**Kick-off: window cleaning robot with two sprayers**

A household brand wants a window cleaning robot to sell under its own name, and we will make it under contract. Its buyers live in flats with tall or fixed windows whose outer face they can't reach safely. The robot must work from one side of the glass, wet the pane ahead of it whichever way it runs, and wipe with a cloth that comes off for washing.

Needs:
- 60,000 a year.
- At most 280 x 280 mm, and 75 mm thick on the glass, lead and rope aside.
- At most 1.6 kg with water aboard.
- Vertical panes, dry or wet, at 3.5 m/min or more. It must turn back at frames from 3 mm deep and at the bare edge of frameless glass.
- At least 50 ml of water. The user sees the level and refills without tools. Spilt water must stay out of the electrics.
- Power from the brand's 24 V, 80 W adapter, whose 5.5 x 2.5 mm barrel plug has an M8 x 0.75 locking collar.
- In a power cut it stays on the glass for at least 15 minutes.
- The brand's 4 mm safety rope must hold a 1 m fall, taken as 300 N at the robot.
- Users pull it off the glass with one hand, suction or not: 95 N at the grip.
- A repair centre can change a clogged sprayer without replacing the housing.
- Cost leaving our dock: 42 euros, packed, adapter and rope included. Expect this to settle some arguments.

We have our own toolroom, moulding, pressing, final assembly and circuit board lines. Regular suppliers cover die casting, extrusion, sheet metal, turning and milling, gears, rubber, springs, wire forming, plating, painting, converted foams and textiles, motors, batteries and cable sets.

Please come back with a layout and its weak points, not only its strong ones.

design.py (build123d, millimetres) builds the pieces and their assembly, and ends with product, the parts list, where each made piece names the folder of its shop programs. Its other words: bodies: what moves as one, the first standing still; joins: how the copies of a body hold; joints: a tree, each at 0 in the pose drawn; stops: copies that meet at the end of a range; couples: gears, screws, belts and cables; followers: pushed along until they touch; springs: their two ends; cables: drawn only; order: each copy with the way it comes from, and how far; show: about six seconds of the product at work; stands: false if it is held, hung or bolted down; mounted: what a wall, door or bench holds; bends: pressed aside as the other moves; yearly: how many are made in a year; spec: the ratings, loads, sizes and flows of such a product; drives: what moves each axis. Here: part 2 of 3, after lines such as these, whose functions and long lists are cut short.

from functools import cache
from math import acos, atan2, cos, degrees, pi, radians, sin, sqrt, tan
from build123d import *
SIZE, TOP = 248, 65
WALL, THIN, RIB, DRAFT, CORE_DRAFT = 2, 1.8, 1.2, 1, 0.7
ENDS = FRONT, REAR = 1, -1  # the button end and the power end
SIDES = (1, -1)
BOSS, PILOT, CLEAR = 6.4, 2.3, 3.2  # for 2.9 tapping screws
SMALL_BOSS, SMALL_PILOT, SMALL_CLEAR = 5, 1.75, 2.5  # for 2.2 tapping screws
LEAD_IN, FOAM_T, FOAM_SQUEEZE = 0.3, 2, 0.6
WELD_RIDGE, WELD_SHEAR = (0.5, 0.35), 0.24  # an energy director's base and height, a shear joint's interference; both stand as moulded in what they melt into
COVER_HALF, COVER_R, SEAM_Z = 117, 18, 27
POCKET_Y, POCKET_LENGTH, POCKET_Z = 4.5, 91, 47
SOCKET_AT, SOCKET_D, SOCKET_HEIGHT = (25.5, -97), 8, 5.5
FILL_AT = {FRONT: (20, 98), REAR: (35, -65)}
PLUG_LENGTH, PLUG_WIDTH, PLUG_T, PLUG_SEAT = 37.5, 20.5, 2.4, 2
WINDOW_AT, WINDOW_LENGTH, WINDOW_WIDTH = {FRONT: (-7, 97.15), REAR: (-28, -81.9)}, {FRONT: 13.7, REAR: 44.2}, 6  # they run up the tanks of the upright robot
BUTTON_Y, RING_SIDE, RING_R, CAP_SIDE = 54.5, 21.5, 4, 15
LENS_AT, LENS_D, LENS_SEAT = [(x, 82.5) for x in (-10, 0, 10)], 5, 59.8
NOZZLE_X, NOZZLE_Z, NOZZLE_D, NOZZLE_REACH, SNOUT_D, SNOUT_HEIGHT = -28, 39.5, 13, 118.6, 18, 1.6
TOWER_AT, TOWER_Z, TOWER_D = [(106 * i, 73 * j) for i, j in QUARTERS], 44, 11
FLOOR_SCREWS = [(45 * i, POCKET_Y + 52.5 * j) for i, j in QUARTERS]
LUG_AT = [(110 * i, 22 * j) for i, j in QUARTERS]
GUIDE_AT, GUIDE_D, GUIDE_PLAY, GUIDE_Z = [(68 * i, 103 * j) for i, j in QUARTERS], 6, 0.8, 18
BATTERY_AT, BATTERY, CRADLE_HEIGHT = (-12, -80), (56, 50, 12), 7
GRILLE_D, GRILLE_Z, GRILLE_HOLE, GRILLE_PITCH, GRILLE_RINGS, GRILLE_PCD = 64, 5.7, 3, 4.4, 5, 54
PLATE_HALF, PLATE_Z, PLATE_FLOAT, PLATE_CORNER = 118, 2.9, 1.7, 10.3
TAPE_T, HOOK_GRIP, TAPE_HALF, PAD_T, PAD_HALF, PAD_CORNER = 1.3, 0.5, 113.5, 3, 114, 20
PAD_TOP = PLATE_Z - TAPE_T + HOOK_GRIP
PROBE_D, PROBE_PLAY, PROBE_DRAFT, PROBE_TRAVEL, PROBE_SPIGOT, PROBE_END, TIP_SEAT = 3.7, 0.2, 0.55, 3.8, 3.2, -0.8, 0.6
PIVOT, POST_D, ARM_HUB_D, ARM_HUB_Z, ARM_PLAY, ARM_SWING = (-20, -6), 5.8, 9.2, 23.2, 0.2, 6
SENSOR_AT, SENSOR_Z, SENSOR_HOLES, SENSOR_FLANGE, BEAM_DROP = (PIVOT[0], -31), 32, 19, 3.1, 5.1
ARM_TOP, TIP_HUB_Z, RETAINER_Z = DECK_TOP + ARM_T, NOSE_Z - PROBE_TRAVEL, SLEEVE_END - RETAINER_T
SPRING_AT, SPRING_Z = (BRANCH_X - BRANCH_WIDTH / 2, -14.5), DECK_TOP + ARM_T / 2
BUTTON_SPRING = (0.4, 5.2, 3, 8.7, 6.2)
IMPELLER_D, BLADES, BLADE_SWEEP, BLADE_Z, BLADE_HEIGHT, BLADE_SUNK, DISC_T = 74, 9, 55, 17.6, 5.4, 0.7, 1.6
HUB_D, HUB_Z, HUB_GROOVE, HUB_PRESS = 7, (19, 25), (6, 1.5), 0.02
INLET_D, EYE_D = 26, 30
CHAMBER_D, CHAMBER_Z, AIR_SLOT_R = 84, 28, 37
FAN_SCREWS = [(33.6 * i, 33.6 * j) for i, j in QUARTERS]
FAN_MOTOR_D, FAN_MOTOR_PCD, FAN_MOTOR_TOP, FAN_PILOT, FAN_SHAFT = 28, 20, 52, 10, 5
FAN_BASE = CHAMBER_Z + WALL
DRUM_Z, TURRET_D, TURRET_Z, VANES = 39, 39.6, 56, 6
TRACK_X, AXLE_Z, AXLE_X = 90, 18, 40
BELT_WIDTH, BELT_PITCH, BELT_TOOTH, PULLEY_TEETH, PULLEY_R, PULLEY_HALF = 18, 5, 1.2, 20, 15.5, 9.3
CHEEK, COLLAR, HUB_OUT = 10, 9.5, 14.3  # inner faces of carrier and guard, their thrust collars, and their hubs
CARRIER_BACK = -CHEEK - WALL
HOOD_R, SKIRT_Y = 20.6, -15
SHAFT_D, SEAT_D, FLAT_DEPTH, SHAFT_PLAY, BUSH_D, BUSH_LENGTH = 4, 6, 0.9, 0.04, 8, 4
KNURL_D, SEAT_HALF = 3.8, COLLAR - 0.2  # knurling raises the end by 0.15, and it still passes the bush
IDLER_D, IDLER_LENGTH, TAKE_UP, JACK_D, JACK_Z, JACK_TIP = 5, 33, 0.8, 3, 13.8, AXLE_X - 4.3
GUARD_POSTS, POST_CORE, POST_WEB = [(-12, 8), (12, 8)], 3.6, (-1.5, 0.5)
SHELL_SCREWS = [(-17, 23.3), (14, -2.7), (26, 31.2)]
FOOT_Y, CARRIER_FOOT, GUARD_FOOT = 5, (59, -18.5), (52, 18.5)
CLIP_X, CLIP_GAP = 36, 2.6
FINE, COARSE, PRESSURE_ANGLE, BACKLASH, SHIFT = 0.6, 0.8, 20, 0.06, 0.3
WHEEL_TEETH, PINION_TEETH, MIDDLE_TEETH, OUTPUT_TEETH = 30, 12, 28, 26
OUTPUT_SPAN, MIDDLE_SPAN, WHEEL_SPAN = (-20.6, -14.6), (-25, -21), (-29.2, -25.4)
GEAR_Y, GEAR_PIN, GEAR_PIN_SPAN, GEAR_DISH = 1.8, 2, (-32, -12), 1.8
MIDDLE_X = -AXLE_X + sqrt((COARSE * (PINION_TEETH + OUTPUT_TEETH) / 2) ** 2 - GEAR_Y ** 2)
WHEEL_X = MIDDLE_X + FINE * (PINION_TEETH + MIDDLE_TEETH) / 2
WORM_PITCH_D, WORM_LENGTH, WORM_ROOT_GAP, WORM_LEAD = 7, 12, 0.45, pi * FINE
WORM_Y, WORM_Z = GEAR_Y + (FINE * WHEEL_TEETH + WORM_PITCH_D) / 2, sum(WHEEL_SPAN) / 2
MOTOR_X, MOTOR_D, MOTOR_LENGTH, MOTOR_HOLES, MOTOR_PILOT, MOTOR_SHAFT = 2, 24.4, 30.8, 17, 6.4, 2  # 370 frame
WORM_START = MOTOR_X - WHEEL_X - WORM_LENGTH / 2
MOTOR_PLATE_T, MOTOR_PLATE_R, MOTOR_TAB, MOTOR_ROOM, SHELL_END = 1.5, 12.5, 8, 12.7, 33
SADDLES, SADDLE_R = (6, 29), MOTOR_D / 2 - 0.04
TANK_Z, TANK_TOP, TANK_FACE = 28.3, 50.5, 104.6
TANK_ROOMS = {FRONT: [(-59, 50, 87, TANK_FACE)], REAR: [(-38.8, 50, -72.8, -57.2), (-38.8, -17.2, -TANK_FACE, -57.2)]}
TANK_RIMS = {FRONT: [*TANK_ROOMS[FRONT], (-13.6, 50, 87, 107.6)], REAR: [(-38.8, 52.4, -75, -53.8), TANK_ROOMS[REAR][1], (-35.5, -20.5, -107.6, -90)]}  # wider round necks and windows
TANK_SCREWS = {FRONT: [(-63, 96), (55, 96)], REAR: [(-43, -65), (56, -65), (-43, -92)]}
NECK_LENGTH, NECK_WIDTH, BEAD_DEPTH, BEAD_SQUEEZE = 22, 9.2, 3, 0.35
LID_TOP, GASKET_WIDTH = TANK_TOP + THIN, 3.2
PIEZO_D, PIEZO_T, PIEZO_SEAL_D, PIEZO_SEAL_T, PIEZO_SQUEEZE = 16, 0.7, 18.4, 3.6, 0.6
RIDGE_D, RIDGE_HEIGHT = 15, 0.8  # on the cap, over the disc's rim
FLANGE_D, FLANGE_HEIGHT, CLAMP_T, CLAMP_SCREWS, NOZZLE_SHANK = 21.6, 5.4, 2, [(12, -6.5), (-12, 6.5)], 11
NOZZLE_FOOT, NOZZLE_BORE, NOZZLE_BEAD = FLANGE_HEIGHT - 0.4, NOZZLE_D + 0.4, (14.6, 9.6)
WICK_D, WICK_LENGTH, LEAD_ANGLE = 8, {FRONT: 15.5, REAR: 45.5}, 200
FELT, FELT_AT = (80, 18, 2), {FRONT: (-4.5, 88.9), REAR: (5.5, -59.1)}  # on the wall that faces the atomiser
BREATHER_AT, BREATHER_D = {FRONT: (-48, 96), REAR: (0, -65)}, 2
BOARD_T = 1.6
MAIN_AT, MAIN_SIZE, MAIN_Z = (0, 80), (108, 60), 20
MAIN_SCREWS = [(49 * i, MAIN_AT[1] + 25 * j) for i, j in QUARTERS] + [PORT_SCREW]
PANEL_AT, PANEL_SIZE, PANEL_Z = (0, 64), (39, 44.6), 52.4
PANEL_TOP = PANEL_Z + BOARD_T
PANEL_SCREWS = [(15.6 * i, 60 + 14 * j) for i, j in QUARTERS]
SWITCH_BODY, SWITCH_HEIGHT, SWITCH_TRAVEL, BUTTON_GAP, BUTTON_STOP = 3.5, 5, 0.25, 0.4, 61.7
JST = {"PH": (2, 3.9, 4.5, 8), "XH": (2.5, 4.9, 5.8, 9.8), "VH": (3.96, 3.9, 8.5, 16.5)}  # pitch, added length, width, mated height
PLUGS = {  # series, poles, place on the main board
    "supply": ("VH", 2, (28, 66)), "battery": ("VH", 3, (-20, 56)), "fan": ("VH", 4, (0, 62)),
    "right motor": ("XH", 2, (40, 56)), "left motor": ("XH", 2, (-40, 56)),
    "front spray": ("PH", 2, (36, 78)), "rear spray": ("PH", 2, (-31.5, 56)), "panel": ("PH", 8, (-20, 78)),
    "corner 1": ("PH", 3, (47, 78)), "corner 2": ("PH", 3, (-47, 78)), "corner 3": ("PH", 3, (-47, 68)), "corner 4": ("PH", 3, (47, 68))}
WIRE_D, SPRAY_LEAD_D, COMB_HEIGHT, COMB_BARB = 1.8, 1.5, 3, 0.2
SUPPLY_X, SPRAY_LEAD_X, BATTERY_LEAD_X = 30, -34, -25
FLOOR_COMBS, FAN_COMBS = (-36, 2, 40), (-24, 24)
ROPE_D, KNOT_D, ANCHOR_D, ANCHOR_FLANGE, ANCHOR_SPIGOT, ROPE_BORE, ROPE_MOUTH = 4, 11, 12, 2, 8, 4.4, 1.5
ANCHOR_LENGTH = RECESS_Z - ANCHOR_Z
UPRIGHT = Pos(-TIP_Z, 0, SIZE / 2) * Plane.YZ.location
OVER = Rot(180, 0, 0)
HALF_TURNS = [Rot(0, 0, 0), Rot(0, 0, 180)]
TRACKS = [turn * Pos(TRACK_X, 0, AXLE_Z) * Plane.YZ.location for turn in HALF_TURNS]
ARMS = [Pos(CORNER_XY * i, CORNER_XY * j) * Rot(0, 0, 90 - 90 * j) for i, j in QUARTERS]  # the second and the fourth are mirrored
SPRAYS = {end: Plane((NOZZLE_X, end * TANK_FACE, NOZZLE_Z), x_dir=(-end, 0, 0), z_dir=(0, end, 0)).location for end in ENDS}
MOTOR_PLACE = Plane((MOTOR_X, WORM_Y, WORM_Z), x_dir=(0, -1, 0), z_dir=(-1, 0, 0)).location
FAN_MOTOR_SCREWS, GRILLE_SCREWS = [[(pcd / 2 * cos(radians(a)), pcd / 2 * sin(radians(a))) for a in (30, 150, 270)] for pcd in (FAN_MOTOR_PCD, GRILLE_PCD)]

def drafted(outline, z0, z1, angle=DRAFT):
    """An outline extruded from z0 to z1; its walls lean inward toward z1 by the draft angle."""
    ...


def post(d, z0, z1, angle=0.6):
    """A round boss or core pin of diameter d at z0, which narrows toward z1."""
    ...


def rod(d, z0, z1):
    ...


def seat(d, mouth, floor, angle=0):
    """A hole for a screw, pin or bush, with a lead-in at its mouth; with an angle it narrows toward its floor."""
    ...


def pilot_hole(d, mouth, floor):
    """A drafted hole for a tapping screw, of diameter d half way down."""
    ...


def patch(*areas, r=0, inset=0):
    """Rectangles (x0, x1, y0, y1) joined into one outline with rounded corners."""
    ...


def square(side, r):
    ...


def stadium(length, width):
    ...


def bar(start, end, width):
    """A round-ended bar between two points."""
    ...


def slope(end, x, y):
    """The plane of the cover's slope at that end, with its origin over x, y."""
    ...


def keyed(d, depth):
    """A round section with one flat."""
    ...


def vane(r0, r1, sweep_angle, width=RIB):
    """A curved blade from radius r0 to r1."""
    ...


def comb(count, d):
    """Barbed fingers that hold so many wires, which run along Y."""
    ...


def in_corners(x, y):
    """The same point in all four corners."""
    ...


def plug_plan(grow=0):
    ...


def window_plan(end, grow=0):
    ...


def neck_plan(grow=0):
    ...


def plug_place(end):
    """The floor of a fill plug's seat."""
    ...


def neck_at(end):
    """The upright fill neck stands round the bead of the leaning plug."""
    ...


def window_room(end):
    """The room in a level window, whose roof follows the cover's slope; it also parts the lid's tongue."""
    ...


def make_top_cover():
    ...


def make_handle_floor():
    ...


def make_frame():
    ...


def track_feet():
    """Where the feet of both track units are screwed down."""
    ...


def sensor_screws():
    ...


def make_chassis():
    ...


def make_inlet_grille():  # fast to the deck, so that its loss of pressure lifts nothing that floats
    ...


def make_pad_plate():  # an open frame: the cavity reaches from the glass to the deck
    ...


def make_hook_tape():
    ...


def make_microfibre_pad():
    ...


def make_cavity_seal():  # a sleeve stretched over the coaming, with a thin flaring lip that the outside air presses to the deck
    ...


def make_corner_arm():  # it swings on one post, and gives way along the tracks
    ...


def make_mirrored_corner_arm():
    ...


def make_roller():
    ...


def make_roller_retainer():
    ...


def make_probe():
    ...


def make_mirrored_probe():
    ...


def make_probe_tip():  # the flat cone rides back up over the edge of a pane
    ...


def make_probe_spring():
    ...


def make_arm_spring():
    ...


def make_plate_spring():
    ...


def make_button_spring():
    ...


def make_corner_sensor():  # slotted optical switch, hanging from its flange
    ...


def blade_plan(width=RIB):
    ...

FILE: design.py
def make_impeller_hub():  # knurled, grooved and reamed; it is pressed on the shaft and bears the nut
    middle, (groove_d, groove_width) = sum(HUB_Z) / 2, HUB_GROOVE
    with BuildPart() as hub:
        add([rod(HUB_D, HUB_Z[0], middle - groove_width / 2), rod(groove_d, *HUB_Z), rod(HUB_D, middle + groove_width / 2, HUB_Z[1])])
        add(seat(SHAFT_D, HUB_Z[1], HUB_Z[0]), mode=Mode.SUBTRACT)
    return hub.part


def make_impeller():  # balanced to G6.3 on its hub once the shroud is on, by milling the rim on its back
    disc = BLADE_Z + BLADE_HEIGHT
    with BuildPart() as impeller:
        add([rod(IMPELLER_D, disc, disc + DISC_T), post(IMPELLER_D - 2, disc + DISC_T, disc + DISC_T + 1, 5)])
        add(post(IMPELLER_D - 6, disc + DISC_T + 1, disc + DISC_T, 5), mode=Mode.SUBTRACT)
        add([post(HUB_D + 4.4, disc, HUB_Z[0]), post(HUB_D + 4.4, disc + DISC_T, HUB_Z[1])])
        with PolarLocations(0, BLADES):
            add(drafted(blade_plan(), disc, BLADE_Z - BLADE_SUNK, 0.6))
        add([make_impeller_hub(), rod(FAN_SHAFT, *HUB_Z)], mode=Mode.SUBTRACT)
    return impeller.part


def make_impeller_shroud():
    blade_end = RIB - 2 * BLADE_HEIGHT * tan(radians(0.6))
    with BuildPart() as shroud:
        add(rod(IMPELLER_D, BLADE_Z - THIN, BLADE_Z))
        add(rod(EYE_D, BLADE_Z - THIN, BLADE_Z), mode=Mode.SUBTRACT)
        # Grooves centre it on the blades, and make a shear joint with each
        with PolarLocations(0, BLADES):
            add(drafted(blade_plan(blade_end - WELD_SHEAR), BLADE_Z, BLADE_Z - BLADE_SUNK, 0), mode=Mode.SUBTRACT)
    return shroud.part


def fan_flange(z):
    with BuildSketch() as plan:
        Circle(CHAMBER_D / 2 + WALL + 0.2)
        with Locations(*FAN_SCREWS):
            Circle(4.5)
            Circle(CLEAR / 2, mode=Mode.SUBTRACT)
    return drafted(plan.sketch, z, z + WALL)


def make_fan_bracket():
    spigot = CHAMBER_D / 2 - 0.2
    with BuildPart() as bracket:
        add(fan_flange(CHAMBER_Z))
        # Spigots for chamber and cover
        with BuildSketch(mode=Mode.PRIVATE) as ring:
            Circle(spigot)
            Circle(spigot - 1.4, mode=Mode.SUBTRACT)
        add([drafted(ring.sketch, CHAMBER_Z, CHAMBER_Z - 1.5, 3), drafted(ring.sketch, FAN_BASE, FAN_BASE + 1.5, 3)])
        # Air slots, and vanes that lead the air in over the motor
        with BuildSketch(mode=Mode.PRIVATE) as openings:
            with BuildLine(mode=Mode.PRIVATE) as arc:
                CenterArc((0, 0), AIR_SLOT_R, -21, 42)
            with PolarLocations(0, VANES):
                SlotArc(arc.edges()[0], 5.6)
            Circle(FAN_PILOT / 2 + 0.1)
            with Locations(*FAN_MOTOR_SCREWS):
                Circle(1.7)
        add(drafted(openings.sketch, CHAMBER_Z, FAN_BASE, -DRAFT), mode=Mode.SUBTRACT)
        with PolarLocations(0, VANES, -18):
            add(drafted(vane(TURRET_D / 2, AIR_SLOT_R - 4, 36), FAN_BASE, DRUM_Z - THIN - 0.3, 0.6))
    return bracket.part


def fan_cover_room():
    with BuildPart() as room:
        add([post(CHAMBER_D, FAN_BASE, DRUM_Z - THIN), post(TURRET_D - 2 * THIN, DRUM_Z - THIN, TURRET_Z - THIN)])
    return room.part


def lead_notch():
    return drafted(patch((-3.8, 3.8, AIR_SLOT_R, CHAMBER_D)), FAN_BASE, FAN_BASE + 5.5, 3)


def make_fan_cover():
    with BuildPart() as cover:
        add([fan_flange(FAN_BASE), post(CHAMBER_D + 2 * THIN, FAN_BASE, DRUM_Z), post(TURRET_D, DRUM_Z, TURRET_Z)])
        fillet(cover.edges().group_by(Axis.Z)[-1], 1.5)
        add([fan_cover_room(), lead_notch()], mode=Mode.SUBTRACT)
        # Two exhaust windows
        with Locations(*HALF_TURNS):
            add(drafted(patch((-10, 10, 8, TURRET_D), r=2), POCKET_Z, TURRET_Z, -3), mode=Mode.SUBTRACT)
        # Combs for the battery's wires
        add([Pos(BATTERY_LEAD_X, y, DRUM_Z) * comb(3, WIRE_D) for y in FAN_COMBS])
    return cover.part


def make_fan_stator():
    with BuildPart() as stator:
        add([rod(FAN_MOTOR_D, FAN_BASE, FAN_BASE + 6), rod(FAN_PILOT, CHAMBER_Z + 0.2, FAN_MOTOR_TOP - 3), rod(22, FAN_BASE + 7.5, FAN_MOTOR_TOP - 4)])
        add(rod(FAN_SHAFT + 0.06, CHAMBER_Z, FAN_MOTOR_TOP), mode=Mode.SUBTRACT)
        with Locations(*FAN_MOTOR_SCREWS):
            add(rod(3, FAN_BASE, FAN_BASE + 5), mode=Mode.SUBTRACT)
    return stator.part


def make_fan_rotor():
    with BuildPart() as rotor:
        add(rod(FAN_MOTOR_D, FAN_BASE + 6.2, FAN_MOTOR_TOP))
        chamfer(rotor.edges().group_by(Axis.Z)[-1], 1)
        add(rod(22.6, FAN_BASE, FAN_MOTOR_TOP - 2.8), mode=Mode.SUBTRACT)
        with PolarLocations(8, 5):
            add(rod(4.5, FAN_BASE, FAN_MOTOR_TOP), mode=Mode.SUBTRACT)
        add([rod(FAN_SHAFT, HUB_Z[1], FAN_MOTOR_TOP), rod(SHAFT_D + HUB_PRESS, HUB_Z[0] + 1, HUB_Z[1]), rod(SHAFT_D, HUB_Z[0] - 6, HUB_Z[0] + 1)])
    return rotor.part


# Track unit

def gear_outline(module, teeth, shift=0.0):
    """Involute teeth, the first on +x."""
    angle, pitch_r = radians(PRESSURE_ANGLE), module * teeth / 2
    base, tip, root = pitch_r * cos(angle), pitch_r + module * (1 + shift), pitch_r - module * (1.25 - shift)
    involute = lambda a: tan(a) - a
    half = lambda r: degrees((pi / 2 + 2 * shift * tan(angle) - BACKLASH / module) / teeth + involute(angle) - involute(acos(min(base / r, 1))))
    start = max(base, root)
    spot = lambda r, side: Vector(r, 0).rotate(Axis.Z, side * half(r))
    with BuildLine() as tooth:
        for side in SIDES:
            ThreePointArc(spot(start, side), spot((start + tip) / 2, side), spot(tip, side))
            if root < base:
                Line(spot(root, side), spot(base, side))
        Line(spot(tip, -1), spot(tip, 1))
        Line(spot(root, 1), spot(root, -1).rotate(Axis.Z, 360 / teeth))
    with BuildSketch() as outline:
        make_face([edge.rotate(Axis.Z, 360 * k / teeth) for k in range(teeth) for edge in tooth.edges()])
    return outline.sketch


def make_output_gear():
    with BuildPart() as gear:
        add(drafted(gear_outline(COARSE, OUTPUT_TEETH, -SHIFT), *OUTPUT_SPAN, 0))
        for face, web in zip(OUTPUT_SPAN, (OUTPUT_SPAN[0] + 1.8, OUTPUT_SPAN[1] - 1.8)):
            add(post(14.4, face, web, 3), mode=Mode.SUBTRACT)
            add(post(SHAFT_D + 4.4, web, face, 3))
        add(seat(KNURL_D - 0.06, OUTPUT_SPAN[1], OUTPUT_SPAN[0]), mode=Mode.SUBTRACT)
    return gear.part


def compound_gear(teeth, shift, span, pinion_module, pinion_end, lean=0):
    """A wheel of the fine module with a pinion on it; lean is the tangent of its right-hand helix."""
    width = span[1] - span[0]
    twist, outline = degrees(width * lean / (FINE * teeth / 2)), gear_outline(FINE, teeth, shift)
    with BuildPart() as gear:
        if lean:
            add(Pos(0, 0, span[0]) * Rot(0, 0, -twist / 2) * Solid.extrude_linear_with_rotation(outline.face(), (0, 0, 0), (0, 0, width), twist))
        else:
            add(drafted(outline, *span, 0))
        add(post(FINE * teeth - 5.6, span[0], span[0] + GEAR_DISH, 3), mode=Mode.SUBTRACT)
        add(post(GEAR_PIN + 3.2, span[0] + GEAR_DISH, span[0], 3))
        add(drafted(gear_outline(pinion_module, PINION_TEETH, SHIFT), span[1], pinion_end, 0))
        add(seat(GEAR_PIN + 0.12, pinion_end, span[0]), mode=Mode.SUBTRACT)
    return gear.part


def make_middle_gear():
    return compound_gear(MIDDLE_TEETH, -SHIFT, MIDDLE_SPAN, COARSE, OUTPUT_SPAN[1])


def make_worm_wheel():  # helical, to the worm's lead of 4.9 degrees; all gears run in lithium grease
    return compound_gear(WHEEL_TEETH, 0, WHEEL_SPAN, FINE, MIDDLE_SPAN[1] + 0.1, FINE / WORM_PITCH_D)


def make_worm():
    tip, root = WORM_PITCH_D / 2 + FINE, WORM_PITCH_D / 2 - 1.25 * FINE
    mouth = WORM_ROOT_GAP / 2 + (tip + 0.2 - root) * tan(radians(PRESSURE_ANGLE))
    with BuildPart() as one_turn:
        with BuildLine() as path:
            Helix(WORM_LEAD, WORM_LEAD, root)
        with BuildSketch(Plane.XZ):
            Polygon((root, -WORM_ROOT_GAP / 2), (tip + 0.2, -mouth), (tip + 0.2, mouth), (root, WORM_ROOT_GAP / 2), align=None)
        sweep(path=path.line, is_frenet=True)
    with BuildPart() as worm:
        add(Rot(0, 0, 90) * rod(2 * tip, 0, WORM_LENGTH))
        for k in range(-1, int(WORM_LENGTH / WORM_LEAD) + 1):
            add(Pos(0, 0, k * WORM_LEAD) * one_turn.part, mode=Mode.SUBTRACT)
        add(seat(MOTOR_SHAFT, WORM_LENGTH, 0), mode=Mode.SUBTRACT)
    return worm.part


def make_drive_shaft():
    pulley_seat = SEAT_D - SHAFT_PLAY
    with BuildPart() as shaft:
        add([rod(KNURL_D, *OUTPUT_SPAN), rod(SHAFT_D - SHAFT_PLAY, OUTPUT_SPAN[1], COLLAR + BUSH_LENGTH), rod(pulley_seat, -SEAT_HALF, SEAT_HALF)])
        chamfer(shaft.edges().group_by(Axis.Z)[0] + shaft.edges().group_by(Axis.Z)[-1], LEAD_IN)
        # Flat for the pulley
        add(drafted(patch((-SEAT_D, SEAT_D, pulley_seat / 2 - FLAT_DEPTH, SEAT_D)), -SEAT_HALF, SEAT_HALF, 0), mode=Mode.SUBTRACT)
    return shaft.part


def belt_tooth(grow=0):
    """A T5 tooth that hangs from y = 0."""
    with BuildSketch() as tooth:
        Polygon((-0.9 - grow, -BELT_TOOTH - grow), (0.9 + grow, -BELT_TOOTH - grow), (1.5 + grow, 0.4), (-1.5 - grow, 0.4), align=None)
    return tooth.sketch


def pulley(bore):
    """A toothed pulley; its bore has that section in the middle, and draft toward both ends."""
    with BuildSketch() as section:
        Circle(PULLEY_R)
        with PolarLocations(0, PULLEY_TEETH):
            add(Pos(0, PULLEY_R) * belt_tooth(0.2), mode=Mode.SUBTRACT)
    with BuildPart() as wheel:
        add(drafted(section.sketch, 0, PULLEY_HALF, 0.6))
        add(post(2 * PULLEY_R - 6.4, PULLEY_HALF, WALL / 2), mode=Mode.SUBTRACT)
        add(post(SEAT_D + 4.6, WALL / 2, PULLEY_HALF))
        with PolarLocations(0, 5):
            add(drafted(patch((SEAT_D / 2 + 1, PULLEY_R - 2.6, -0.7, 0.7)), WALL / 2, PULLEY_HALF - 2, 0.6))
        add(drafted(bore, 0, PULLEY_HALF, -0.6), mode=Mode.SUBTRACT)
        mirror(about=Plane.XY)
    return wheel.part


def make_drive_pulley():
    return pulley(keyed(SEAT_D + 0.02, FLAT_DEPTH))


def make_idler_pulley():
    with BuildSketch() as bore:
        Circle(IDLER_D / 2 + 0.07)
    return pulley(bore.sketch)


def make_idler_axle():  # a jack screw through each end sets the belt's tension and its tracking
    with BuildPart() as axle:
        add(rod(IDLER_D, -IDLER_LENGTH / 2, IDLER_LENGTH / 2))
        chamfer(axle.edges().filter_by(GeomType.CIRCLE), LEAD_IN)
        add([Pos(0, 0, side * JACK_Z) * Rot(0, 90, 0) * rod(JACK_D, -IDLER_D, IDLER_D) for side in SIDES], mode=Mode.SUBTRACT)
    return axle.part


def make_track_belt():  # T5, 52 teeth, with its cords inside
    straight = [Pos(-AXLE_X + k * BELT_PITCH, 0) for k in range(round(2 * AXLE_X / BELT_PITCH))]
    wrapped = [Pos(AXLE_X, 0) * Rot(0, 0, -360 * k / PULLEY_TEETH) for k in range(PULLEY_TEETH // 2)]
    with BuildPart() as belt:
        with BuildSketch():
            SlotCenterToCenter(2 * AXLE_X, 2 * AXLE_Z)
            SlotCenterToCenter(2 * AXLE_X, 2 * PULLEY_R, mode=Mode.SUBTRACT)
            with Locations(*[turn * place * Pos(0, PULLEY_R) for turn in HALF_TURNS for place in straight + wrapped]):
                add(belt_tooth())
        extrude(amount=BELT_WIDTH / 2, both=True)
    return belt.part


def hood_plan(r, bottom=SKIRT_Y):
    with BuildSketch() as plan:
        add(patch((-AXLE_X - r, AXLE_X + r, bottom, r)))
        fillet(plan.vertices().group_by(Axis.Y)[-1], r)
    return plan.sketch


def foot(x, z, root):
    """A foot with a screw slot that opens along the mould's pull."""
    out = 1 if z > 0 else -1
    with BuildPart() as lug:
        add(drafted(patch((x - 4, x + 4, FOOT_Y - 0.05, FOOT_Y + WALL + 0.05)), root, z + 4 * out, 0.55))
        with BuildSketch(Plane.XZ):
            with Locations((x, z)):
                Circle(CLEAR / 2)
                Polygon((-CLEAR / 2, 0), (CLEAR / 2, 0), (CLEAR / 2 + 0.2, 5 * out), (-CLEAR / 2 - 0.2, 5 * out), align=None)
        extrude(amount=SIZE, both=True, mode=Mode.SUBTRACT)
    return lug.part


def tab_slot(z0, z1):
    return drafted(patch((MOTOR_X - MOTOR_PLATE_T, MOTOR_X, WORM_Y - MOTOR_TAB / 2, WORM_Y + MOTOR_TAB / 2), inset=-0.06), z0, z1, 0)


def bush_seat(mouth):
    """A seat whose six straight crush ribs grip the bush; the shaft's shoulder shuts the bush in."""
    inward = 1 if mouth > 0 else -1
    with BuildPart() as hole:
        add(seat(BUSH_D + 0.25, mouth, mouth + inward * BUSH_LENGTH, 0.6))
        with PolarLocations(BUSH_D / 2 + 0.95, 6):
            add(rod(2, mouth + inward * 0.6, mouth + inward * BUSH_LENGTH), mode=Mode.SUBTRACT)
    return hole.part


def idler_slot(side):
    """The slot in a cheek along which the idler's axle takes up the belt."""
    return Pos(AXLE_X, 0) * drafted(stadium(IDLER_D + 0.1 + 2 * TAKE_UP, IDLER_D + 0.1), side * COLLAR, side * (CHEEK + WALL), 0)


def jack_lug(side):
    """The lug outside a cheek on which a jack screw bears; its notch keeps the axle from turning."""
    span = side * (CHEEK + WALL), side * (JACK_Z + JACK_D / 2)
    with BuildPart() as lug:
        add(drafted(patch((JACK_TIP - 2.2, JACK_TIP + 1, -2.6, 2.6)), *span, 0.6))
        add(drafted(patch((JACK_TIP + 0.02, AXLE_X, -JACK_D / 2 - 0.05, JACK_D / 2 + 0.05)), *span, -0.6), mode=Mode.SUBTRACT)
    return lug.part


def make_track_carrier():
    with BuildPart() as carrier:
        with BuildSketch(Plane.XY.offset(CARRIER_BACK)):
            add(hood_plan(HOOD_R + 0.3))
            add(patch((-23, SHELL_END + 1, 0, 35), r=5))
            with Locations(*[(side * (CARRIER_FOOT[0] + 0.5), FOOT_Y + WALL / 2) for side in SIDES]):
                RectangleRounded(9, 5, 1)
        extrude(amount=WALL)
        # Hub for the drive bush; collar, slot and lug for the idler
        add([Pos(-AXLE_X, 0) * rod(BUSH_D + 4, -HUB_OUT, -COLLAR), Pos(AXLE_X, 0) * rod(IDLER_D + 5, -CHEEK, -COLLAR), jack_lug(-1)])
        add([Pos(-AXLE_X, 0) * bush_seat(-COLLAR), Pos(-AXLE_X, 0) * post(SHAFT_D + 1.8, -COLLAR, -HUB_OUT, 2), idler_slot(-1)], mode=Mode.SUBTRACT)
        # Cradles for the motor's can
        add([drafted(patch((x - RIB / 2, x + RIB / 2, WORM_Y - 6, WORM_Y + 6)), CARRIER_BACK, CARRIER_BACK - 4.4, 0.6) for x in SADDLES])
        add(MOTOR_PLACE * rod(2 * SADDLE_R, -MOTOR_LENGTH, 0), mode=Mode.SUBTRACT)
        # Gear pin bosses
        for x, end in ((MIDDLE_X, OUTPUT_SPAN[1] + 0.2), (WHEEL_X, MIDDLE_SPAN[1] + 0.3)):
            with Locations((x, GEAR_Y)):
                add(post(SMALL_BOSS + 0.4, CARRIER_BACK, end))
                add(seat(GEAR_PIN + 0.02, end, GEAR_PIN_SPAN[1]), mode=Mode.SUBTRACT)
        # Guard posts, cored from both ends, and the skid that backs the belt's lower run
        with Locations(*GUARD_POSTS):
            add(post(BOSS + 0.4, -CHEEK, CHEEK))
            add([pilot_hole(PILOT, CHEEK, POST_WEB[1]), post(POST_CORE, CARRIER_BACK, POST_WEB[0])], mode=Mode.SUBTRACT)
        skid = BELT_TOOTH - PULLEY_R + 0.1
        add(drafted(patch((-22, 22, skid, skid + WALL), r=0.8), -CHEEK, CHEEK - 0.5, 0.6))
        add([foot(side * CARRIER_FOOT[0], CARRIER_FOOT[1], CARRIER_BACK) for side in SIDES])
        with Locations(*SHELL_SCREWS):
            add(rod(SMALL_CLEAR, CARRIER_BACK, -CHEEK), mode=Mode.SUBTRACT)
        add(tab_slot(CARRIER_BACK, -CHEEK), mode=Mode.SUBTRACT)
    return carrier.part


def guard_room():
    return drafted(hood_plan(HOOD_R + 0.2 - THIN, SKIRT_Y - 10), -CHEEK, CHEEK, 0.6)


def make_track_guard():
    with BuildPart() as guard:
        add(drafted(hood_plan(HOOD_R + 0.2), -CHEEK, CHEEK + WALL, 0.6))
        add(guard_room(), mode=Mode.SUBTRACT)
        # Hub for the drive bush; collar, slot and lug for the idler
        add([Pos(-AXLE_X, 0) * rod(BUSH_D + 4, COLLAR, HUB_OUT), Pos(AXLE_X, 0) * rod(IDLER_D + 5, COLLAR, CHEEK), jack_lug(1)])
        add([Pos(-AXLE_X, 0) * bush_seat(COLLAR), Pos(-AXLE_X, 0) * post(SHAFT_D + 1.8, COLLAR, HUB_OUT, 2), idler_slot(1)], mode=Mode.SUBTRACT)
        with Locations(*GUARD_POSTS):
            add(rod(CLEAR, CHEEK, CHEEK + WALL), mode=Mode.SUBTRACT)
        add([foot(side * GUARD_FOOT[0], GUARD_FOOT[1], CHEEK + WALL) for side in SIDES])
        # Clips for the corner lead
        for x in (-CLIP_X, CLIP_X):
            finger = HOOD_R + CLIP_GAP
            add(drafted(patch((x - 2, x + 2, HOOD_R - 1, finger + THIN)), -CHEEK, -CHEEK + 2.5, 0))
            add(drafted(patch((x - 2, x + 2, finger, finger + THIN)), -CHEEK + 2.5, -2))
    return guard.part


def trough(r, x0, x1):
    """A room round the motor's axis that opens toward the carrier."""
    depth = CARRIER_BACK - WORM_Z
    lean = depth * tan(radians(DRAFT))
    with BuildPart() as room:
        with BuildSketch(Plane.YZ.offset(x0)):
            with BuildLine():
                ThreePointArc((WORM_Y - r, WORM_Z), (WORM_Y, WORM_Z - r), (WORM_Y + r, WORM_Z))
                Polyline((WORM_Y + r, WORM_Z), (WORM_Y + r + lean, CARRIER_BACK), (WORM_Y - r - lean, CARRIER_BACK), (WORM_Y - r, WORM_Z))
            make_face()
        extrude(amount=x1 - x0)
        add(drafted(patch((x0, x1, -SIZE, SIZE)), CARRIER_BACK, WORM_Z - r - 1), mode=Mode.INTERSECT)
    return room.part


def shell_body(grow=0):
    """The rooms for gears, worm and motor; with grow, the outside of their walls."""
    wheel_room = FINE * (WHEEL_TEETH / 2 + 1) + 0.8 + grow
    with BuildPart() as body:
        add(Pos(-AXLE_X, 0) * post(COARSE * OUTPUT_TEETH + 2.6 + 2 * grow, CARRIER_BACK, OUTPUT_SPAN[0] - 0.3 - grow))
        add(Pos((MIDDLE_X + WHEEL_X) / 2, GEAR_Y) * drafted(stadium(WHEEL_X - MIDDLE_X + 2 * wheel_room, 2 * wheel_room), CARRIER_BACK, WHEEL_SPAN[0] - 0.6 - grow, 0.6))
        add(drafted(patch((WHEEL_X, MOTOR_X - MOTOR_PLATE_T - 1, GEAR_Y + 1.5, WORM_Y)), CARRIER_BACK, WHEEL_SPAN[0] - 0.6 - grow))
        add(trough(WORM_PITCH_D / 2 + 1.5 + grow, WHEEL_X - WORM_LENGTH / 2 - 1.6 - grow, MOTOR_X))
        start = MOTOR_X - MOTOR_PLATE_T - 3.6 - grow
        if grow:
            add(trough(MOTOR_ROOM + grow, start, SHELL_END))
        else:  # two saddles are left, with which the shell's screws clamp the motor's can
            ends = [start, *[x + side * 0.3 for x in SADDLES for side in (-1, 1)], SHELL_END + 2]
            add([trough(SADDLE_R, MOTOR_X, SHELL_END), *[trough(MOTOR_ROOM, x0, x1) for x0, x1 in zip(ends[::2], ends[1::2])]])
    return body.part


def make_gear_shell():
    floor = WHEEL_SPAN[0] - 0.6
    with BuildPart() as shell:
        add(shell_body(THIN - 0.2))
        # Screw bosses, joined to the wall over their whole width
        add([drafted(bar((x, y), (x, WORM_Y), SMALL_BOSS + 0.4), CARRIER_BACK, CARRIER_BACK - 7, 0.6) for x, y in SHELL_SCREWS])
        add(shell_body(), mode=Mode.SUBTRACT)
        with Locations(*SHELL_SCREWS):
            add(pilot_hole(SMALL_PILOT, CARRIER_BACK, CARRIER_BACK - 5.6), mode=Mode.SUBTRACT)
        # Gear pin seats
        for x, end in ((MIDDLE_X, MIDDLE_SPAN[0] - 0.2), (WHEEL_X, WHEEL_SPAN[0] - 0.2)):
            with Locations((x, GEAR_Y)):
                add([post(GEAR_PIN + 2.4, floor, end), post(SMALL_BOSS, floor - 1, GEAR_PIN_SPAN[0] - 1.4, 2)])
                add(seat(GEAR_PIN + 0.04 + (end - GEAR_PIN_SPAN[0]) / 40, end, GEAR_PIN_SPAN[0] - 0.2, CORE_DRAFT), mode=Mode.SUBTRACT)
        # The motor plate's slot, and cooling slots over the motor
        back = WORM_Z - MOTOR_ROOM
        add(tab_slot(back - 2 * WALL, back + WALL), mode=Mode.SUBTRACT)
        for x in (10, 17, 24):
            add(Pos(x, WORM_Y) * Rot(0, 0, 90) * drafted(stadium(11, 3), back + WALL, back - 2 * WALL, -3), mode=Mode.SUBTRACT)
    return shell.part


def motor_plate_outline():
    """Corners of the plate with their radii; its tabs stand in carrier and shell."""
    shoulder, tab = CARRIER_BACK - WORM_Z, MOTOR_TAB / 2
    half = [(tab, shoulder + THIN, 0.8), (tab, shoulder, 0), (MOTOR_PLATE_R, shoulder, 0.8), (MOTOR_PLATE_R, -2, 0.8), (9.5, -8, 0.8), (tab, -11.9, 0), (tab, -MOTOR_ROOM - 1.4, 0.8)]
    return half + [(-x, y, r) for x, y, r in reversed(half)]


def motor_plate_holes():
    return [((0, 0), MOTOR_PILOT + 0.1), ((MOTOR_HOLES / 2, 0), 3.2), ((-MOTOR_HOLES / 2, 0), 3.2)]


def make_motor_plate():
    corners = motor_plate_outline()
    with BuildPart() as plate:
        with BuildSketch() as blank:
            Polygon(*[(x, y) for x, y, r in reversed(corners)], align=None)
            for x, y, r in corners:
                if r:
                    fillet(blank.vertices().sort_by_distance((x, y, 0))[0], r)
            for place, d in motor_plate_holes():
                with Locations(place):
                    Circle(d / 2, mode=Mode.SUBTRACT)
        extrude(amount=MOTOR_PLATE_T)
    return plate.part


def make_track_motor():
    with BuildPart() as motor:
        add(rod(MOTOR_D, -MOTOR_LENGTH, 0))
        fillet(motor.edges().filter_by(GeomType.CIRCLE), 0.8)
        add([rod(MOTOR_PILOT, 0, 1.7), rod(MOTOR_PILOT, -MOTOR_LENGTH - 1.5, -MOTOR_LENGTH)])
        with Locations((0, 9, -MOTOR_LENGTH - 1.5), (0, -9, -MOTOR_LENGTH - 1.5)):
            Box(2, 0.4, 3)  # solder tags
        add([rod(MOTOR_SHAFT + 0.06, -MOTOR_LENGTH, 1.7), rod(17, -MOTOR_LENGTH + 5, -5)], mode=Mode.SUBTRACT)
        with Locations((MOTOR_HOLES / 2, 0), (-MOTOR_HOLES / 2, 0)):
            add(rod(3, -4.2, 0), mode=Mode.SUBTRACT)
    return motor.part


def make_track_rotor():
    with BuildPart() as rotor:
        add([rod(MOTOR_SHAFT, -MOTOR_LENGTH + 0.2, WORM_START), rod(16.4, -MOTOR_LENGTH + 5.2, -5.2)])
        add(rod(MOTOR_SHAFT + 0.03, WORM_START, WORM_START + WORM_LENGTH))  # the knurled end
    return rotor.part


# Tanks and atomisers

def tank_plan(end, inset=0):
    return patch(*TANK_ROOMS[end], r=3.2 - inset * 0.6, inset=inset)


def rim_plan(end, inset=0):
    return patch(*TANK_RIMS[end], r=1.4, inset=inset)


def tank_room(end):
    return drafted(tank_plan(end, THIN), TANK_TOP, TANK_Z + THIN, 0.6)

def flange_plan():
    with BuildSketch() as plan:
        Circle(FLANGE_D / 2)
        SlotCenterPoint((0, 0), CLAMP_SCREWS[0], SMALL_BOSS)
    return plan.sketch


def tank(end):
    with BuildPart() as body:
        add([drafted(tank_plan(end), TANK_TOP - THIN, TANK_Z, 0.6), drafted(rim_plan(end), TANK_TOP - THIN, TANK_TOP, 0)])
        for x, y in TANK_SCREWS[end]:
            add(Pos(x + (-2 if x > 0 else 2), y) * drafted(stadium(11, 7), TANK_TOP - THIN, TANK_TOP, 0))
            add(Pos(x, y) * rod(SMALL_CLEAR, TANK_TOP - THIN, TANK_TOP), mode=Mode.SUBTRACT)
        add(tank_room(end), mode=Mode.SUBTRACT)
        # The atomiser's flange, with pocket, wick port, screw holes and a notch for the leads
        with Locations(SPRAYS[end]):
            add(drafted(flange_plan(), -0.8, FLANGE_HEIGHT, 0.6))
            add([seat(PIEZO_SEAL_D + 0.2, FLANGE_HEIGHT, 0), rod(WICK_D - 0.4, -2 * THIN, 0)], mode=Mode.SUBTRACT)
            add([Pos(p) * pilot_hole(SMALL_PILOT, FLANGE_HEIGHT, 0.3) for p in CLAMP_SCREWS], mode=Mode.SUBTRACT)
            add(Rot(0, 0, LEAD_ANGLE) * drafted(patch((0, FLANGE_D, -1, 1)), PIEZO_SEAL_T / 2, FLANGE_HEIGHT, -2), mode=Mode.SUBTRACT)
    return body.part


def make_front_tank():
    return tank(FRONT)


def make_rear_tank():
    return tank(REAR)


def tank_lid(end):
    surface, neck, window = slope(end, *FILL_AT[end]), Pos(neck_at(end)), Pos(WINDOW_AT[end])
    seam, (base, height) = Pos(0, 0, TANK_TOP) * rim_plan(end, THIN / 2).wire(), WELD_RIDGE
    with BuildPart() as lid:
        # The fill neck ends in the plug's seat, the level window flush with the cover
        add(neck * drafted(neck_plan(THIN), LID_TOP, TOP, 0.6))
        split(bisect_by=Plane(plug_place(end)), keep=Keep.BOTTOM)
        add(window * drafted(window_plan(end, 0.1), LID_TOP, TOP, 0.6))
        split(bisect_by=surface, keep=Keep.BOTTOM)
        # Plate with a tongue that locates it for welding and stops short of the neck
        add([drafted(rim_plan(end), TANK_TOP, LID_TOP, 0), drafted(tank_plan(end, THIN + 0.1), TANK_TOP, TANK_TOP - 1.2, 3)])
        add([drafted(tank_plan(end, THIN + 1.2), TANK_TOP, TANK_TOP - 1.2, -3),
             neck * drafted(patch((-NECK_LENGTH / 2 - 0.5, NECK_LENGTH / 2 + 0.5, -NECK_WIDTH, NECK_WIDTH)), TANK_TOP, TANK_TOP - 1.2, -3)], mode=Mode.SUBTRACT)
        # The energy director runs all round, outside the neck, where the horn bears right over it
        with BuildSketch(Plane(seam @ 0, x_dir=(0, 0, -1), z_dir=seam % 0)):
            Polygon((0, -base / 2), (height, 0), (0, base / 2), align=None)
        sweep(path=seam)
        add(neck * drafted(neck_plan(), TOP, TANK_TOP, 0.6), mode=Mode.SUBTRACT)
        add(window_room(end), mode=Mode.SUBTRACT)
        add(Pos(BREATHER_AT[end]) * rod(BREATHER_D, TANK_TOP, LID_TOP), mode=Mode.SUBTRACT)  # air follows the water
    return lid.part


def make_front_tank_lid():
    return tank_lid(FRONT)


def make_rear_tank_lid():
    return tank_lid(REAR)


def gasket(plan, grow):
    """A foam ring between a tank's lid and the cover, which keeps spilt water out of the housing."""
    with BuildPart() as ring:
        with BuildSketch():
            add(plan(grow + GASKET_WIDTH))
            add(plan(grow), mode=Mode.SUBTRACT)
        extrude(amount=FOAM_T)
    return ring.part


def make_neck_gasket():
    return gasket(neck_plan, THIN)


def make_front_window_gasket():
    return gasket(lambda grow: window_plan(FRONT, grow), 0.1)


def make_rear_window_gasket():
    return gasket(lambda grow: window_plan(REAR, grow), 0.1)


def make_fill_plug():
    tip = -BEAD_DEPTH - 2
    with BuildPart() as plug:
        # A hollow stem, whose bead seals in either neck, whichever way the seat leans
        for grow, z in ((-0.7, 0), (-0.7, 1.5 - BEAD_DEPTH), (BEAD_SQUEEZE, 0.4 - BEAD_DEPTH), (BEAD_SQUEEZE, -0.4 - BEAD_DEPTH), (-0.7, tip)):
            with BuildSketch(Plane.XY.offset(z)):
                add(neck_plan(grow))
        loft(ruled=True)
        add(drafted(neck_plan(-1.9), tip, 0, 2), mode=Mode.SUBTRACT)
        add(drafted(plug_plan(), 0, PLUG_T, 5))
        fillet(plug.edges().group_by(Axis.Z)[-1], 0.6)
    return plug.part


def make_atomiser_seal():
    with BuildPart() as seal:
        add(rod(PIEZO_SEAL_D, 0, PIEZO_SEAL_T))
        add([rod(PIEZO_D - 4, 0, PIEZO_SEAL_T), rod(PIEZO_D, (PIEZO_SEAL_T - PIEZO_T) / 2, (PIEZO_SEAL_T + PIEZO_T) / 2)], mode=Mode.SUBTRACT)
        # The disc's leads leave through a notch in the dry lip, under the cap's ridge; the wet lip is unbroken
        notch = patch((0, PIEZO_SEAL_D, -SPRAY_LEAD_D / 2, SPRAY_LEAD_D / 2))
        add(Rot(0, 0, LEAD_ANGLE) * drafted(notch, (PIEZO_SEAL_T + PIEZO_T) / 2, PIEZO_SEAL_T, -2), mode=Mode.SUBTRACT)
    return seal.part


def make_atomiser():
    with BuildPart() as disc:
        add(rod(PIEZO_D, 0, PIEZO_T))
        add(rod(WICK_D, 0.2, PIEZO_T), mode=Mode.SUBTRACT)  # the mesh, inside the ceramic ring
        with PolarLocations(1.4, 6):
            add(rod(0.9, 0, PIEZO_T), mode=Mode.SUBTRACT)
    return disc.part


def make_wick(end):  # pressed between disc and felt
    with BuildPart() as wick:
        add(rod(WICK_D, -WICK_LENGTH[end], 0))
    return wick.part


def make_tank_felt():  # brings water to the wick whichever way up the robot runs
    with BuildPart() as felt:
        with BuildSketch():
            RectangleRounded(*FELT[:2], 2)
        extrude(amount=FELT[2])
    return felt.part


def make_breather():
    with BuildPart() as membrane:
        add(rod(8, 0, 0.3))
    return membrane.part


def make_atomiser_cap():  # only a narrow ridge presses on the seal, so that the ears carry little load
    top, crest = FLANGE_HEIGHT + CLAMP_T, PIEZO_SEAL_T - PIEZO_SQUEEZE
    spigot = crest + RIDGE_HEIGHT
    with BuildPart() as cap:
        add([drafted(flange_plan(), FLANGE_HEIGHT, top, 0), post(PIEZO_SEAL_D, FLANGE_HEIGHT, spigot, 5), post(RIDGE_D, spigot, crest, 30)])
        add([seat(NOZZLE_SHANK + 0.1, top, NOZZLE_FOOT), post(PIEZO_D - 3, crest, NOZZLE_FOOT, 40)], mode=Mode.SUBTRACT)
        with Locations(*CLAMP_SCREWS):
            add(rod(SMALL_CLEAR, FLANGE_HEIGHT, top), mode=Mode.SUBTRACT)
    return cap.part


def make_nozzle():  # a soft grommet that seals in cap and cover; pulled out, it frees the tank
    shoulder, mouth, (bead_d, bead_z) = FLANGE_HEIGHT + CLAMP_T, NOZZLE_REACH - TANK_FACE, NOZZLE_BEAD
    with BuildPart() as nozzle:
        add([rod(NOZZLE_BORE + 0.2, bead_z, mouth), rod(NOZZLE_SHANK + 0.4, NOZZLE_FOOT, shoulder)])
        chamfer(nozzle.edges().group_by(Axis.Z)[-1], 1)
        chamfer(nozzle.edges().group_by(Axis.Z)[0], 0.5)
        # The bead catches behind the cover's wall
        add([post(bead_d, bead_z, shoulder, 20), post(bead_d, bead_z, bead_z + 0.5, 40)])
        add(post(NOZZLE_D - 3.6, mouth, NOZZLE_FOOT, 7), mode=Mode.SUBTRACT)
    return nozzle.part


# Controls, boards and supply

def make_light_ring():
    with BuildPart() as ring:
        add(drafted(square(RING_SIDE, RING_R), TOP - WALL, TOP + 0.3))
        # Flange under the cover, and a skirt that stands on the board
        add([drafted(square(RING_SIDE + 3, RING_R + 1.5), BUTTON_STOP, TOP - WALL, 0), drafted(square(RING_SIDE, RING_R), BUTTON_STOP, PANEL_TOP)])
        add([drafted(square(CAP_SIDE + 0.4, 1.7), BUTTON_STOP, TOP + 0.3, -DRAFT), drafted(square(CAP_SIDE + 3, 2.4), PANEL_TOP, BUTTON_STOP)], mode=Mode.SUBTRACT)
    return ring.part


def make_button():
    flange, face = BUTTON_STOP - 1.2, TOP + 0.3
    with BuildPart() as button:
        add([drafted(square(CAP_SIDE + 2, 2), flange, BUTTON_STOP, 0), drafted(square(CAP_SIDE, 1.5), BUTTON_STOP, face)])
        fillet(button.edges().group_by(Axis.Z)[-1], 0.5)
        # Hollow, with ribs that centre its spring and a stem that stands clear of the switch
        add(drafted(square(CAP_SIDE - 3, 0.8), flange, face - 1.6), mode=Mode.SUBTRACT)
        add(post(2.4, face - 1.6, PANEL_TOP + SWITCH_HEIGHT + BUTTON_GAP))
        with PolarLocations(0, 3):
            add(drafted(patch((0, BUTTON_SPRING[1] / 2 - 0.45, -0.5, 0.5)), face - 1.6, face - 2.6, 0))
    return button.part


def make_indicator_lens():
    top = slope(FRONT, *LENS_AT[0]).origin.Z - 0.1
    with BuildPart() as lens:
        add(post(LENS_D, LENS_SEAT, top))
        fillet(lens.edges().group_by(Axis.Z)[-1], 0.8)
        # Flange, and a skirt round the lamp
        add([rod(LENS_D + 1.2, LENS_SEAT - 1.2, LENS_SEAT), post(LENS_D + 1, LENS_SEAT - 1.2, PANEL_TOP)])
        add([post(LENS_D - 1.4, PANEL_TOP, LENS_SEAT - 1.4), post(LENS_D - 2.6, LENS_SEAT - 1.4, top - 1.5)], mode=Mode.SUBTRACT)
    return lens.part


def circuit_board(centre, size, screws):
    with BuildPart() as board:
        with BuildSketch():
            RectangleRounded(*size, 2)
            with Locations(*[(x - centre[0], y - centre[1]) for x, y in screws]):
                Circle(2.7 / 2, mode=Mode.SUBTRACT)
        extrude(amount=BOARD_T)
    return board.part


def make_main_board():
    with BuildPart() as board:
        add(circuit_board(MAIN_AT, MAIN_SIZE, MAIN_SCREWS))
        # Holes for the pins of the power plugs
        for series, poles, (x, y) in (PLUGS[name] for name in ("supply", "battery", "fan")):
            with Locations((x - MAIN_AT[0], y - MAIN_AT[1])), GridLocations(JST[series][0], 0, poles, 1):
                add(rod(1.7, 0, BOARD_T), mode=Mode.SUBTRACT)
    return board.part


def make_button_board():
    return circuit_board(PANEL_AT, PANEL_SIZE, PANEL_SCREWS)


def make_gyroscope():
    with BuildPart() as chip:
        Box(2.5, 3, 0.8, align=(Align.CENTER, Align.CENTER, Align.MIN))
    return chip.part


def make_switch_body():
    with BuildPart() as body:
        add(drafted(square(6, 0.3), 0, SWITCH_BODY, 0))
        with GridLocations(7.4, 4.5, 2, 2):
            Box(1.6, 0.7, 0.3, align=(Align.CENTER, Align.CENTER, Align.MIN))
        add(rod(3.7, 2 - SWITCH_TRAVEL, SWITCH_BODY), mode=Mode.SUBTRACT)
    return body.part


def make_switch_plunger():
    with BuildPart() as plunger:
        add(rod(3.5, 2, SWITCH_HEIGHT))
    return plunger.part


@cache
def make_connector(series, poles):  # JST header with its keyed plug in it
    pitch, added, width, height = JST[series]
    length = (poles - 1) * pitch + added
    with BuildPart() as connector:
        Box(length, width, 0.72 * height, align=(Align.CENTER, Align.CENTER, Align.MIN))
        Box(length - 1, width - 1.2, height, align=(Align.CENTER, Align.CENTER, Align.MIN))
        with Locations((0, width / 2 - 0.5)):
            Box(pitch, 0.8, 0.9 * height, align=(Align.CENTER, Align.CENTER, Align.MIN))
    return connector.part


def make_battery():
    with BuildPart() as pack:
        Box(*BATTERY, align=(Align.CENTER, Align.CENTER, Align.MIN))
        fillet(pack.edges(), 1.5)
    return pack.part


def make_power_socket():  # takes a 5.5 x 2.5 barrel plug with an M8 x 0.75 locking collar
    with BuildPart() as socket:
        add([rod(11, -WALL - 8, -WALL), rod(SOCKET_D, -WALL, SOCKET_HEIGHT)])
        add(rod(5.7, -5, SOCKET_HEIGHT), mode=Mode.SUBTRACT)
        add(rod(2.5, -5, SOCKET_HEIGHT - 1.5))
        with Locations((2.5, 0, -WALL - 9.5), (-2.5, 0, -WALL - 9.5)):
            Box(0.5, 2.5, 3)  # solder tags
    return socket.part


def make_rope_anchor():  # an eye with two round mouths; the rope is fed down it, knotted under the robot and drawn back into the well
    with BuildPart() as anchor:
        add([rod(ANCHOR_D, 0, ANCHOR_FLANGE), rod(ANCHOR_SPIGOT, 0, ANCHOR_LENGTH)])
        chamfer(anchor.edges().group_by(Axis.Z)[-1], 0.2)
        add(rod(ROPE_BORE, 0, ANCHOR_LENGTH), mode=Mode.SUBTRACT)
        fillet(anchor.edges().filter_by(GeomType.CIRCLE).group_by(SortBy.RADIUS)[0], ROPE_MOUTH)
    return anchor.part


def make_safety_rope():  # its stopper knot
    with BuildPart() as knot:
        add(rod(KNOT_D, -KNOT_D, 0))
        fillet(knot.edges().filter_by(GeomType.CIRCLE), 3)
        add(rod(ROPE_D, -KNOT_D, 0), mode=Mode.SUBTRACT)
    return knot.part


# Standard parts

@cache
def make_screw(d, length, head, height, washer=0):
    with BuildPart() as screw:
        add(rod(head, 0, height))
        fillet(screw.edges().group_by(Axis.Z)[-1], height / 2)
        add([rod(d, 0.25 * d - length, 0), post(d, 0.25 * d - length, -length, 35)])
        if washer:
            add(rod(washer, 0, 0.8))
        with Locations((0, 0, height)):
            Box(0.55 * head, 0.13 * head, height, mode=Mode.SUBTRACT)
            Box(0.13 * head, 0.55 * head, height, mode=Mode.SUBTRACT)
    return screw.part


def make_set_screw(d, length):
    with BuildPart() as screw:
        add(rod(d, -length, 0))
        chamfer(screw.edges().group_by(Axis.Z)[0], 0.12 * d)
        with BuildSketch():
            RegularPolygon(d / 4, 6, major_radius=False)
        extrude(amount=-2, mode=Mode.SUBTRACT)
    return screw.part


def make_nut(d, flats, height, locking_height=0):
    with BuildPart() as nut:
        with BuildSketch():
            RegularPolygon(flats / 2, 6, major_radius=False)
        extrude(amount=height)
        if locking_height:
            add(rod(flats - 0.4, height, locking_height))
        add(rod(d, 0, max(height, locking_height)), mode=Mode.SUBTRACT)
    return nut.part


def make_pin(d, length):
    with BuildPart() as pin:
        add(rod(d, 0, length))
        chamfer(pin.edges().filter_by(GeomType.CIRCLE), 0.1 * d)
    return pin.part


def make_bush():
    with BuildPart() as bush:
        add(rod(BUSH_D, 0, BUSH_LENGTH))
        add(rod(SHAFT_D, 0, BUSH_LENGTH), mode=Mode.SUBTRACT)
        chamfer(bush.edges().filter_by(GeomType.CIRCLE), 0.2)
    return bush.part


# Placing

def meshed(turn, teeth, other_teeth, direction):
    """The turn of a gear that meshes with one at that turn; direction points from that one to it."""
    return direction + 180 - 180 / other_teeth - (turn - direction) * teeth / other_teeth


MIDDLE_TURN = meshed(0, OUTPUT_TEETH, PINION_TEETH, degrees(atan2(GEAR_Y, MIDDLE_X + AXLE_X)))
WHEEL_TURN = meshed(MIDDLE_TURN, MIDDLE_TEETH, PINION_TEETH, 0)
WORM_TURN = 360 * (FINE * WHEEL_TEETH / 2 * radians(90 - WHEEL_TURN) - WORM_LENGTH / 2) / WORM_LEAD % 360
DRIVE, IDLER, MIDDLE, WHEEL = Pos(-AXLE_X, 0), Pos(AXLE_X, 0), Pos(MIDDLE_X, GEAR_Y), Pos(WHEEL_X, GEAR_Y)
ROBOT = Location()


def on(frames, *places):
    """Each place in each of the frames, in the upright robot."""
    return [UPRIGHT * frame * place for frame in frames for place in places or [ROBOT]]


def spots(points, z, turn=ROBOT):
    return [Pos(*point, z) * turn for point in points]


if __name__ == "__main__":
    screw, small_screw, washer_screw = make_screw(2.9, 9.5, 5.5, 2.4), make_screw(2.2, 6.5, 4.2, 1.8), make_screw(2.9, 6.5, 5.5, 2.4, 9)
    motor_screw, bush, gear_pin = make_screw(3, 5, 5.6, 2.4), make_bush(), make_pin(GEAR_PIN, GEAR_PIN_SPAN[1] - GEAR_PIN_SPAN[0])
    sprays, here = list(SPRAYS.values()), [ROBOT]
    copies = lambda piece, places: [place * piece for place in places]
    sockets = lambda *kind: copies(make_connector(*kind), on(here, *spots([p for *k, p in PLUGS.values() if tuple(k) == kind], MAIN_Z + BOARD_T)))
    assembly = Compound(children=[
        UPRIGHT * make_chassis(),  # Chassis-1
        UPRIGHT * make_inlet_grille(),  # Inlet grille-1
        *copies(small_screw, on(here, *spots(GRILLE_SCREWS, GRILLE_Z, OVER))),  # Grille screw
        UPRIGHT * make_frame(),  # Frame-1
        UPRIGHT * make_top_cover(),  # Top cover-1
        UPRIGHT * make_handle_floor(),  # Handle floor-1
        *copies(screw, on(here, *spots(TOWER_AT, TOWER_Z - WALL, OVER))),  # Cover screw
        *copies(screw, on(here, *spots(LUG_AT, SEAM_Z))),  # Frame screw
        *copies(screw, on(here, *spots(FLOOR_SCREWS, POCKET_Z - WALL, OVER))),  # Floor screw
        UPRIGHT * make_pad_plate(),  # Pad plate-1
        UPRIGHT * Pos(0, 0, PLATE_Z - TAPE_T) * make_hook_tape(),  # Hook tape-1
        UPRIGHT * Pos(0, 0, PAD_TOP - PAD_T) * make_microfibre_pad(),  # Microfibre pad-1
        UPRIGHT * make_cavity_seal(),  # Cavity seal-1
        *copies(make_plate_spring(), on(here, *spots(GUIDE_AT, PLATE_Z + WALL))),  # Plate spring
        *copies(washer_screw, on(here, *spots(GUIDE_AT, GUIDE_Z))),  # Plate screw
        *copies(make_track_carrier(), on(TRACKS)),  # Track carrier
        *copies(make_track_guard(), on(TRACKS)),  # Track guard
        *copies(make_gear_shell(), on(TRACKS)),  # Gear shell
        *copies(make_motor_plate(), on(TRACKS, MOTOR_PLACE)),  # Motor plate
        *copies(make_track_motor(), on(TRACKS, MOTOR_PLACE)),  # Track motor
        *copies(make_track_rotor(), on(TRACKS, MOTOR_PLACE)),  # Track motor rotor
        *copies(make_worm(), on(TRACKS, MOTOR_PLACE * Pos(0, 0, WORM_START) * Rot(0, 0, WORM_TURN))),  # Worm
        *copies(make_worm_wheel(), on(TRACKS, WHEEL * Rot(0, 0, WHEEL_TURN))),  # Worm wheel
        *copies(make_middle_gear(), on(TRACKS, MIDDLE * Rot(0, 0, MIDDLE_TURN))),  # Middle gear
        *copies(make_output_gear(), on(TRACKS, DRIVE)),  # Output gear
        *copies(make_drive_shaft(), on(TRACKS, DRIVE)),  # Drive shaft
        *copies(make_drive_pulley(), on(TRACKS, DRIVE)),  # Drive pulley
        *copies(make_idler_pulley(), on(TRACKS, IDLER)),  # Idler pulley
        *copies(make_track_belt(), on(TRACKS)),  # Track belt
        *copies(bush, on(TRACKS, DRIVE * Pos(0, 0, -COLLAR - BUSH_LENGTH), DRIVE * Pos(0, 0, COLLAR))),  # Bush
        *copies(gear_pin, on(TRACKS, *[axle * Pos(0, 0, GEAR_PIN_SPAN[0]) for axle in (MIDDLE, WHEEL)])),  # Gear pin
        *copies(make_idler_axle(), on(TRACKS, IDLER)),  # Idler axle
        *copies(make_set_screw(JACK_D, 6), on(TRACKS, *[Pos(JACK_TIP + 6, 0, side * JACK_Z) * Rot(0, 90, 0) for side in SIDES])),  # Jack screw
        *copies(motor_screw, on(TRACKS, *[MOTOR_PLACE * Pos(side * MOTOR_HOLES / 2, 0, MOTOR_PLATE_T) for side in SIDES])),  # Motor screw
        *copies(small_screw, on(TRACKS, *spots(SHELL_SCREWS, -CHEEK))),  # Shell screw
        *copies(screw, on(TRACKS, *spots(GUARD_POSTS, CHEEK + WALL))),  # Guard screw
        *copies(screw, on(here, *spots(track_feet(), AXLE_Z + FOOT_Y + WALL))),  # Track screw
        UPRIGHT * make_fan_bracket(),  # Fan bracket-1
        UPRIGHT * make_fan_cover(),  # Fan cover-1
        UPRIGHT * make_fan_stator(),  # Fan stator-1
        UPRIGHT * make_fan_rotor(),  # Fan rotor-1
        UPRIGHT * make_impeller_hub(),  # Impeller hub-1
        UPRIGHT * make_impeller(),  # Impeller-1
        UPRIGHT * make_impeller_shroud(),  # Impeller shroud-1
        UPRIGHT * Pos(0, 0, HUB_Z[0]) * OVER * make_nut(SHAFT_D, 7, 3.2, 5),  # Impeller nut-1
        *copies(make_screw(3, 6, 5.6, 2.4), on(here, *spots(FAN_MOTOR_SCREWS, CHAMBER_Z, OVER))),  # Fan motor screw
        *copies(make_screw(2.9, 13, 5.5, 2.4), on(here, *spots(FAN_SCREWS, FAN_BASE + WALL))),  # Fan screw
        *copies(make_corner_arm(), on(ARMS[::2])),  # Corner arm
        *copies(make_mirrored_corner_arm(), on(ARMS[1::2])),  # Mirrored corner arm
        *copies(make_roller(), on(ARMS)),  # Roller
        *copies(make_roller_retainer(), on(ARMS, Pos(0, 0, RETAINER_Z))),  # Roller retainer
        *copies(make_probe(), on(ARMS[::2])),  # Probe
        *copies(make_mirrored_probe(), on(ARMS[1::2])),  # Mirrored probe
        *copies(make_probe_tip(), on(ARMS)),  # Probe tip
        *copies(make_probe_spring(), on(ARMS, Pos(0, 0, TIP_SEAT))),  # Probe spring
        *copies(make_arm_spring(), on(here, *[Pos(x, y, SPRING_Z) * Rot(0, -90 if x > 0 else 90, 0) for x, y in in_corners(*SPRING_AT)])),  # Arm spring
        *copies(washer_screw, on(here, *spots(in_corners(*PIVOT), ARM_HUB_Z + ARM_PLAY))),  # Arm screw
        *copies(make_corner_sensor(), on(here, *spots(in_corners(*SENSOR_AT), SENSOR_Z))),  # Corner sensor
        *copies(screw, on(here, *spots(sensor_screws(), SENSOR_Z + SENSOR_FLANGE))),  # Sensor screw
        UPRIGHT * make_front_tank(),  # Front tank-1
        UPRIGHT * make_rear_tank(),  # Rear tank-1
        UPRIGHT * make_front_tank_lid(),  # Front tank lid-1
        UPRIGHT * make_rear_tank_lid(),  # Rear tank lid-1
        *copies(make_neck_gasket(), on(here, *spots(map(neck_at, ENDS), LID_TOP))),  # Neck gasket
        UPRIGHT * Pos(*WINDOW_AT[FRONT], LID_TOP) * make_front_window_gasket(),  # Front window gasket-1
        UPRIGHT * Pos(*WINDOW_AT[REAR], LID_TOP) * make_rear_window_gasket(),  # Rear window gasket-1
        *copies(make_fill_plug(), on(here, *map(plug_place, ENDS))),  # Fill plug
        UPRIGHT * SPRAYS[FRONT] * Pos(0, 0, (PIEZO_SEAL_T - PIEZO_T) / 2) * make_wick(FRONT),  # Front wick-1
        UPRIGHT * SPRAYS[REAR] * Pos(0, 0, (PIEZO_SEAL_T - PIEZO_T) / 2) * make_wick(REAR),  # Rear wick-1
        *copies(make_tank_felt(), on(here, *[Pos(*FELT_AT[end], NOZZLE_Z) * Rot(-90 * end, 0, 0) for end in ENDS])),  # Tank felt
        *copies(make_breather(), on(here, *spots(BREATHER_AT.values(), LID_TOP))),  # Breather
        *copies(make_atomiser(), on(sprays, Pos(0, 0, (PIEZO_SEAL_T - PIEZO_T) / 2))),  # Atomiser
        *copies(make_atomiser_seal(), on(sprays)),  # Atomiser seal
        *copies(make_atomiser_cap(), on(sprays)),  # Atomiser cap
        *copies(make_nozzle(), on(sprays)),  # Nozzle
        *copies(small_screw, on(sprays, *spots(CLAMP_SCREWS, FLANGE_HEIGHT + CLAMP_T))),  # Cap screw
        *copies(small_screw, on(here, *spots(TANK_SCREWS[FRONT] + TANK_SCREWS[REAR], TANK_TOP - THIN, OVER))),  # Tank screw
        UPRIGHT * Pos(0, BUTTON_Y) * make_light_ring(),  # Light ring-1
        UPRIGHT * Pos(0, BUTTON_Y) * make_button(),  # Button-1
        UPRIGHT * Pos(0, BUTTON_Y, PANEL_TOP + SWITCH_BODY) * make_button_spring(),  # Button spring-1
        *copies(make_indicator_lens(), on(here, *spots(LENS_AT, 0))),  # Indicator lens
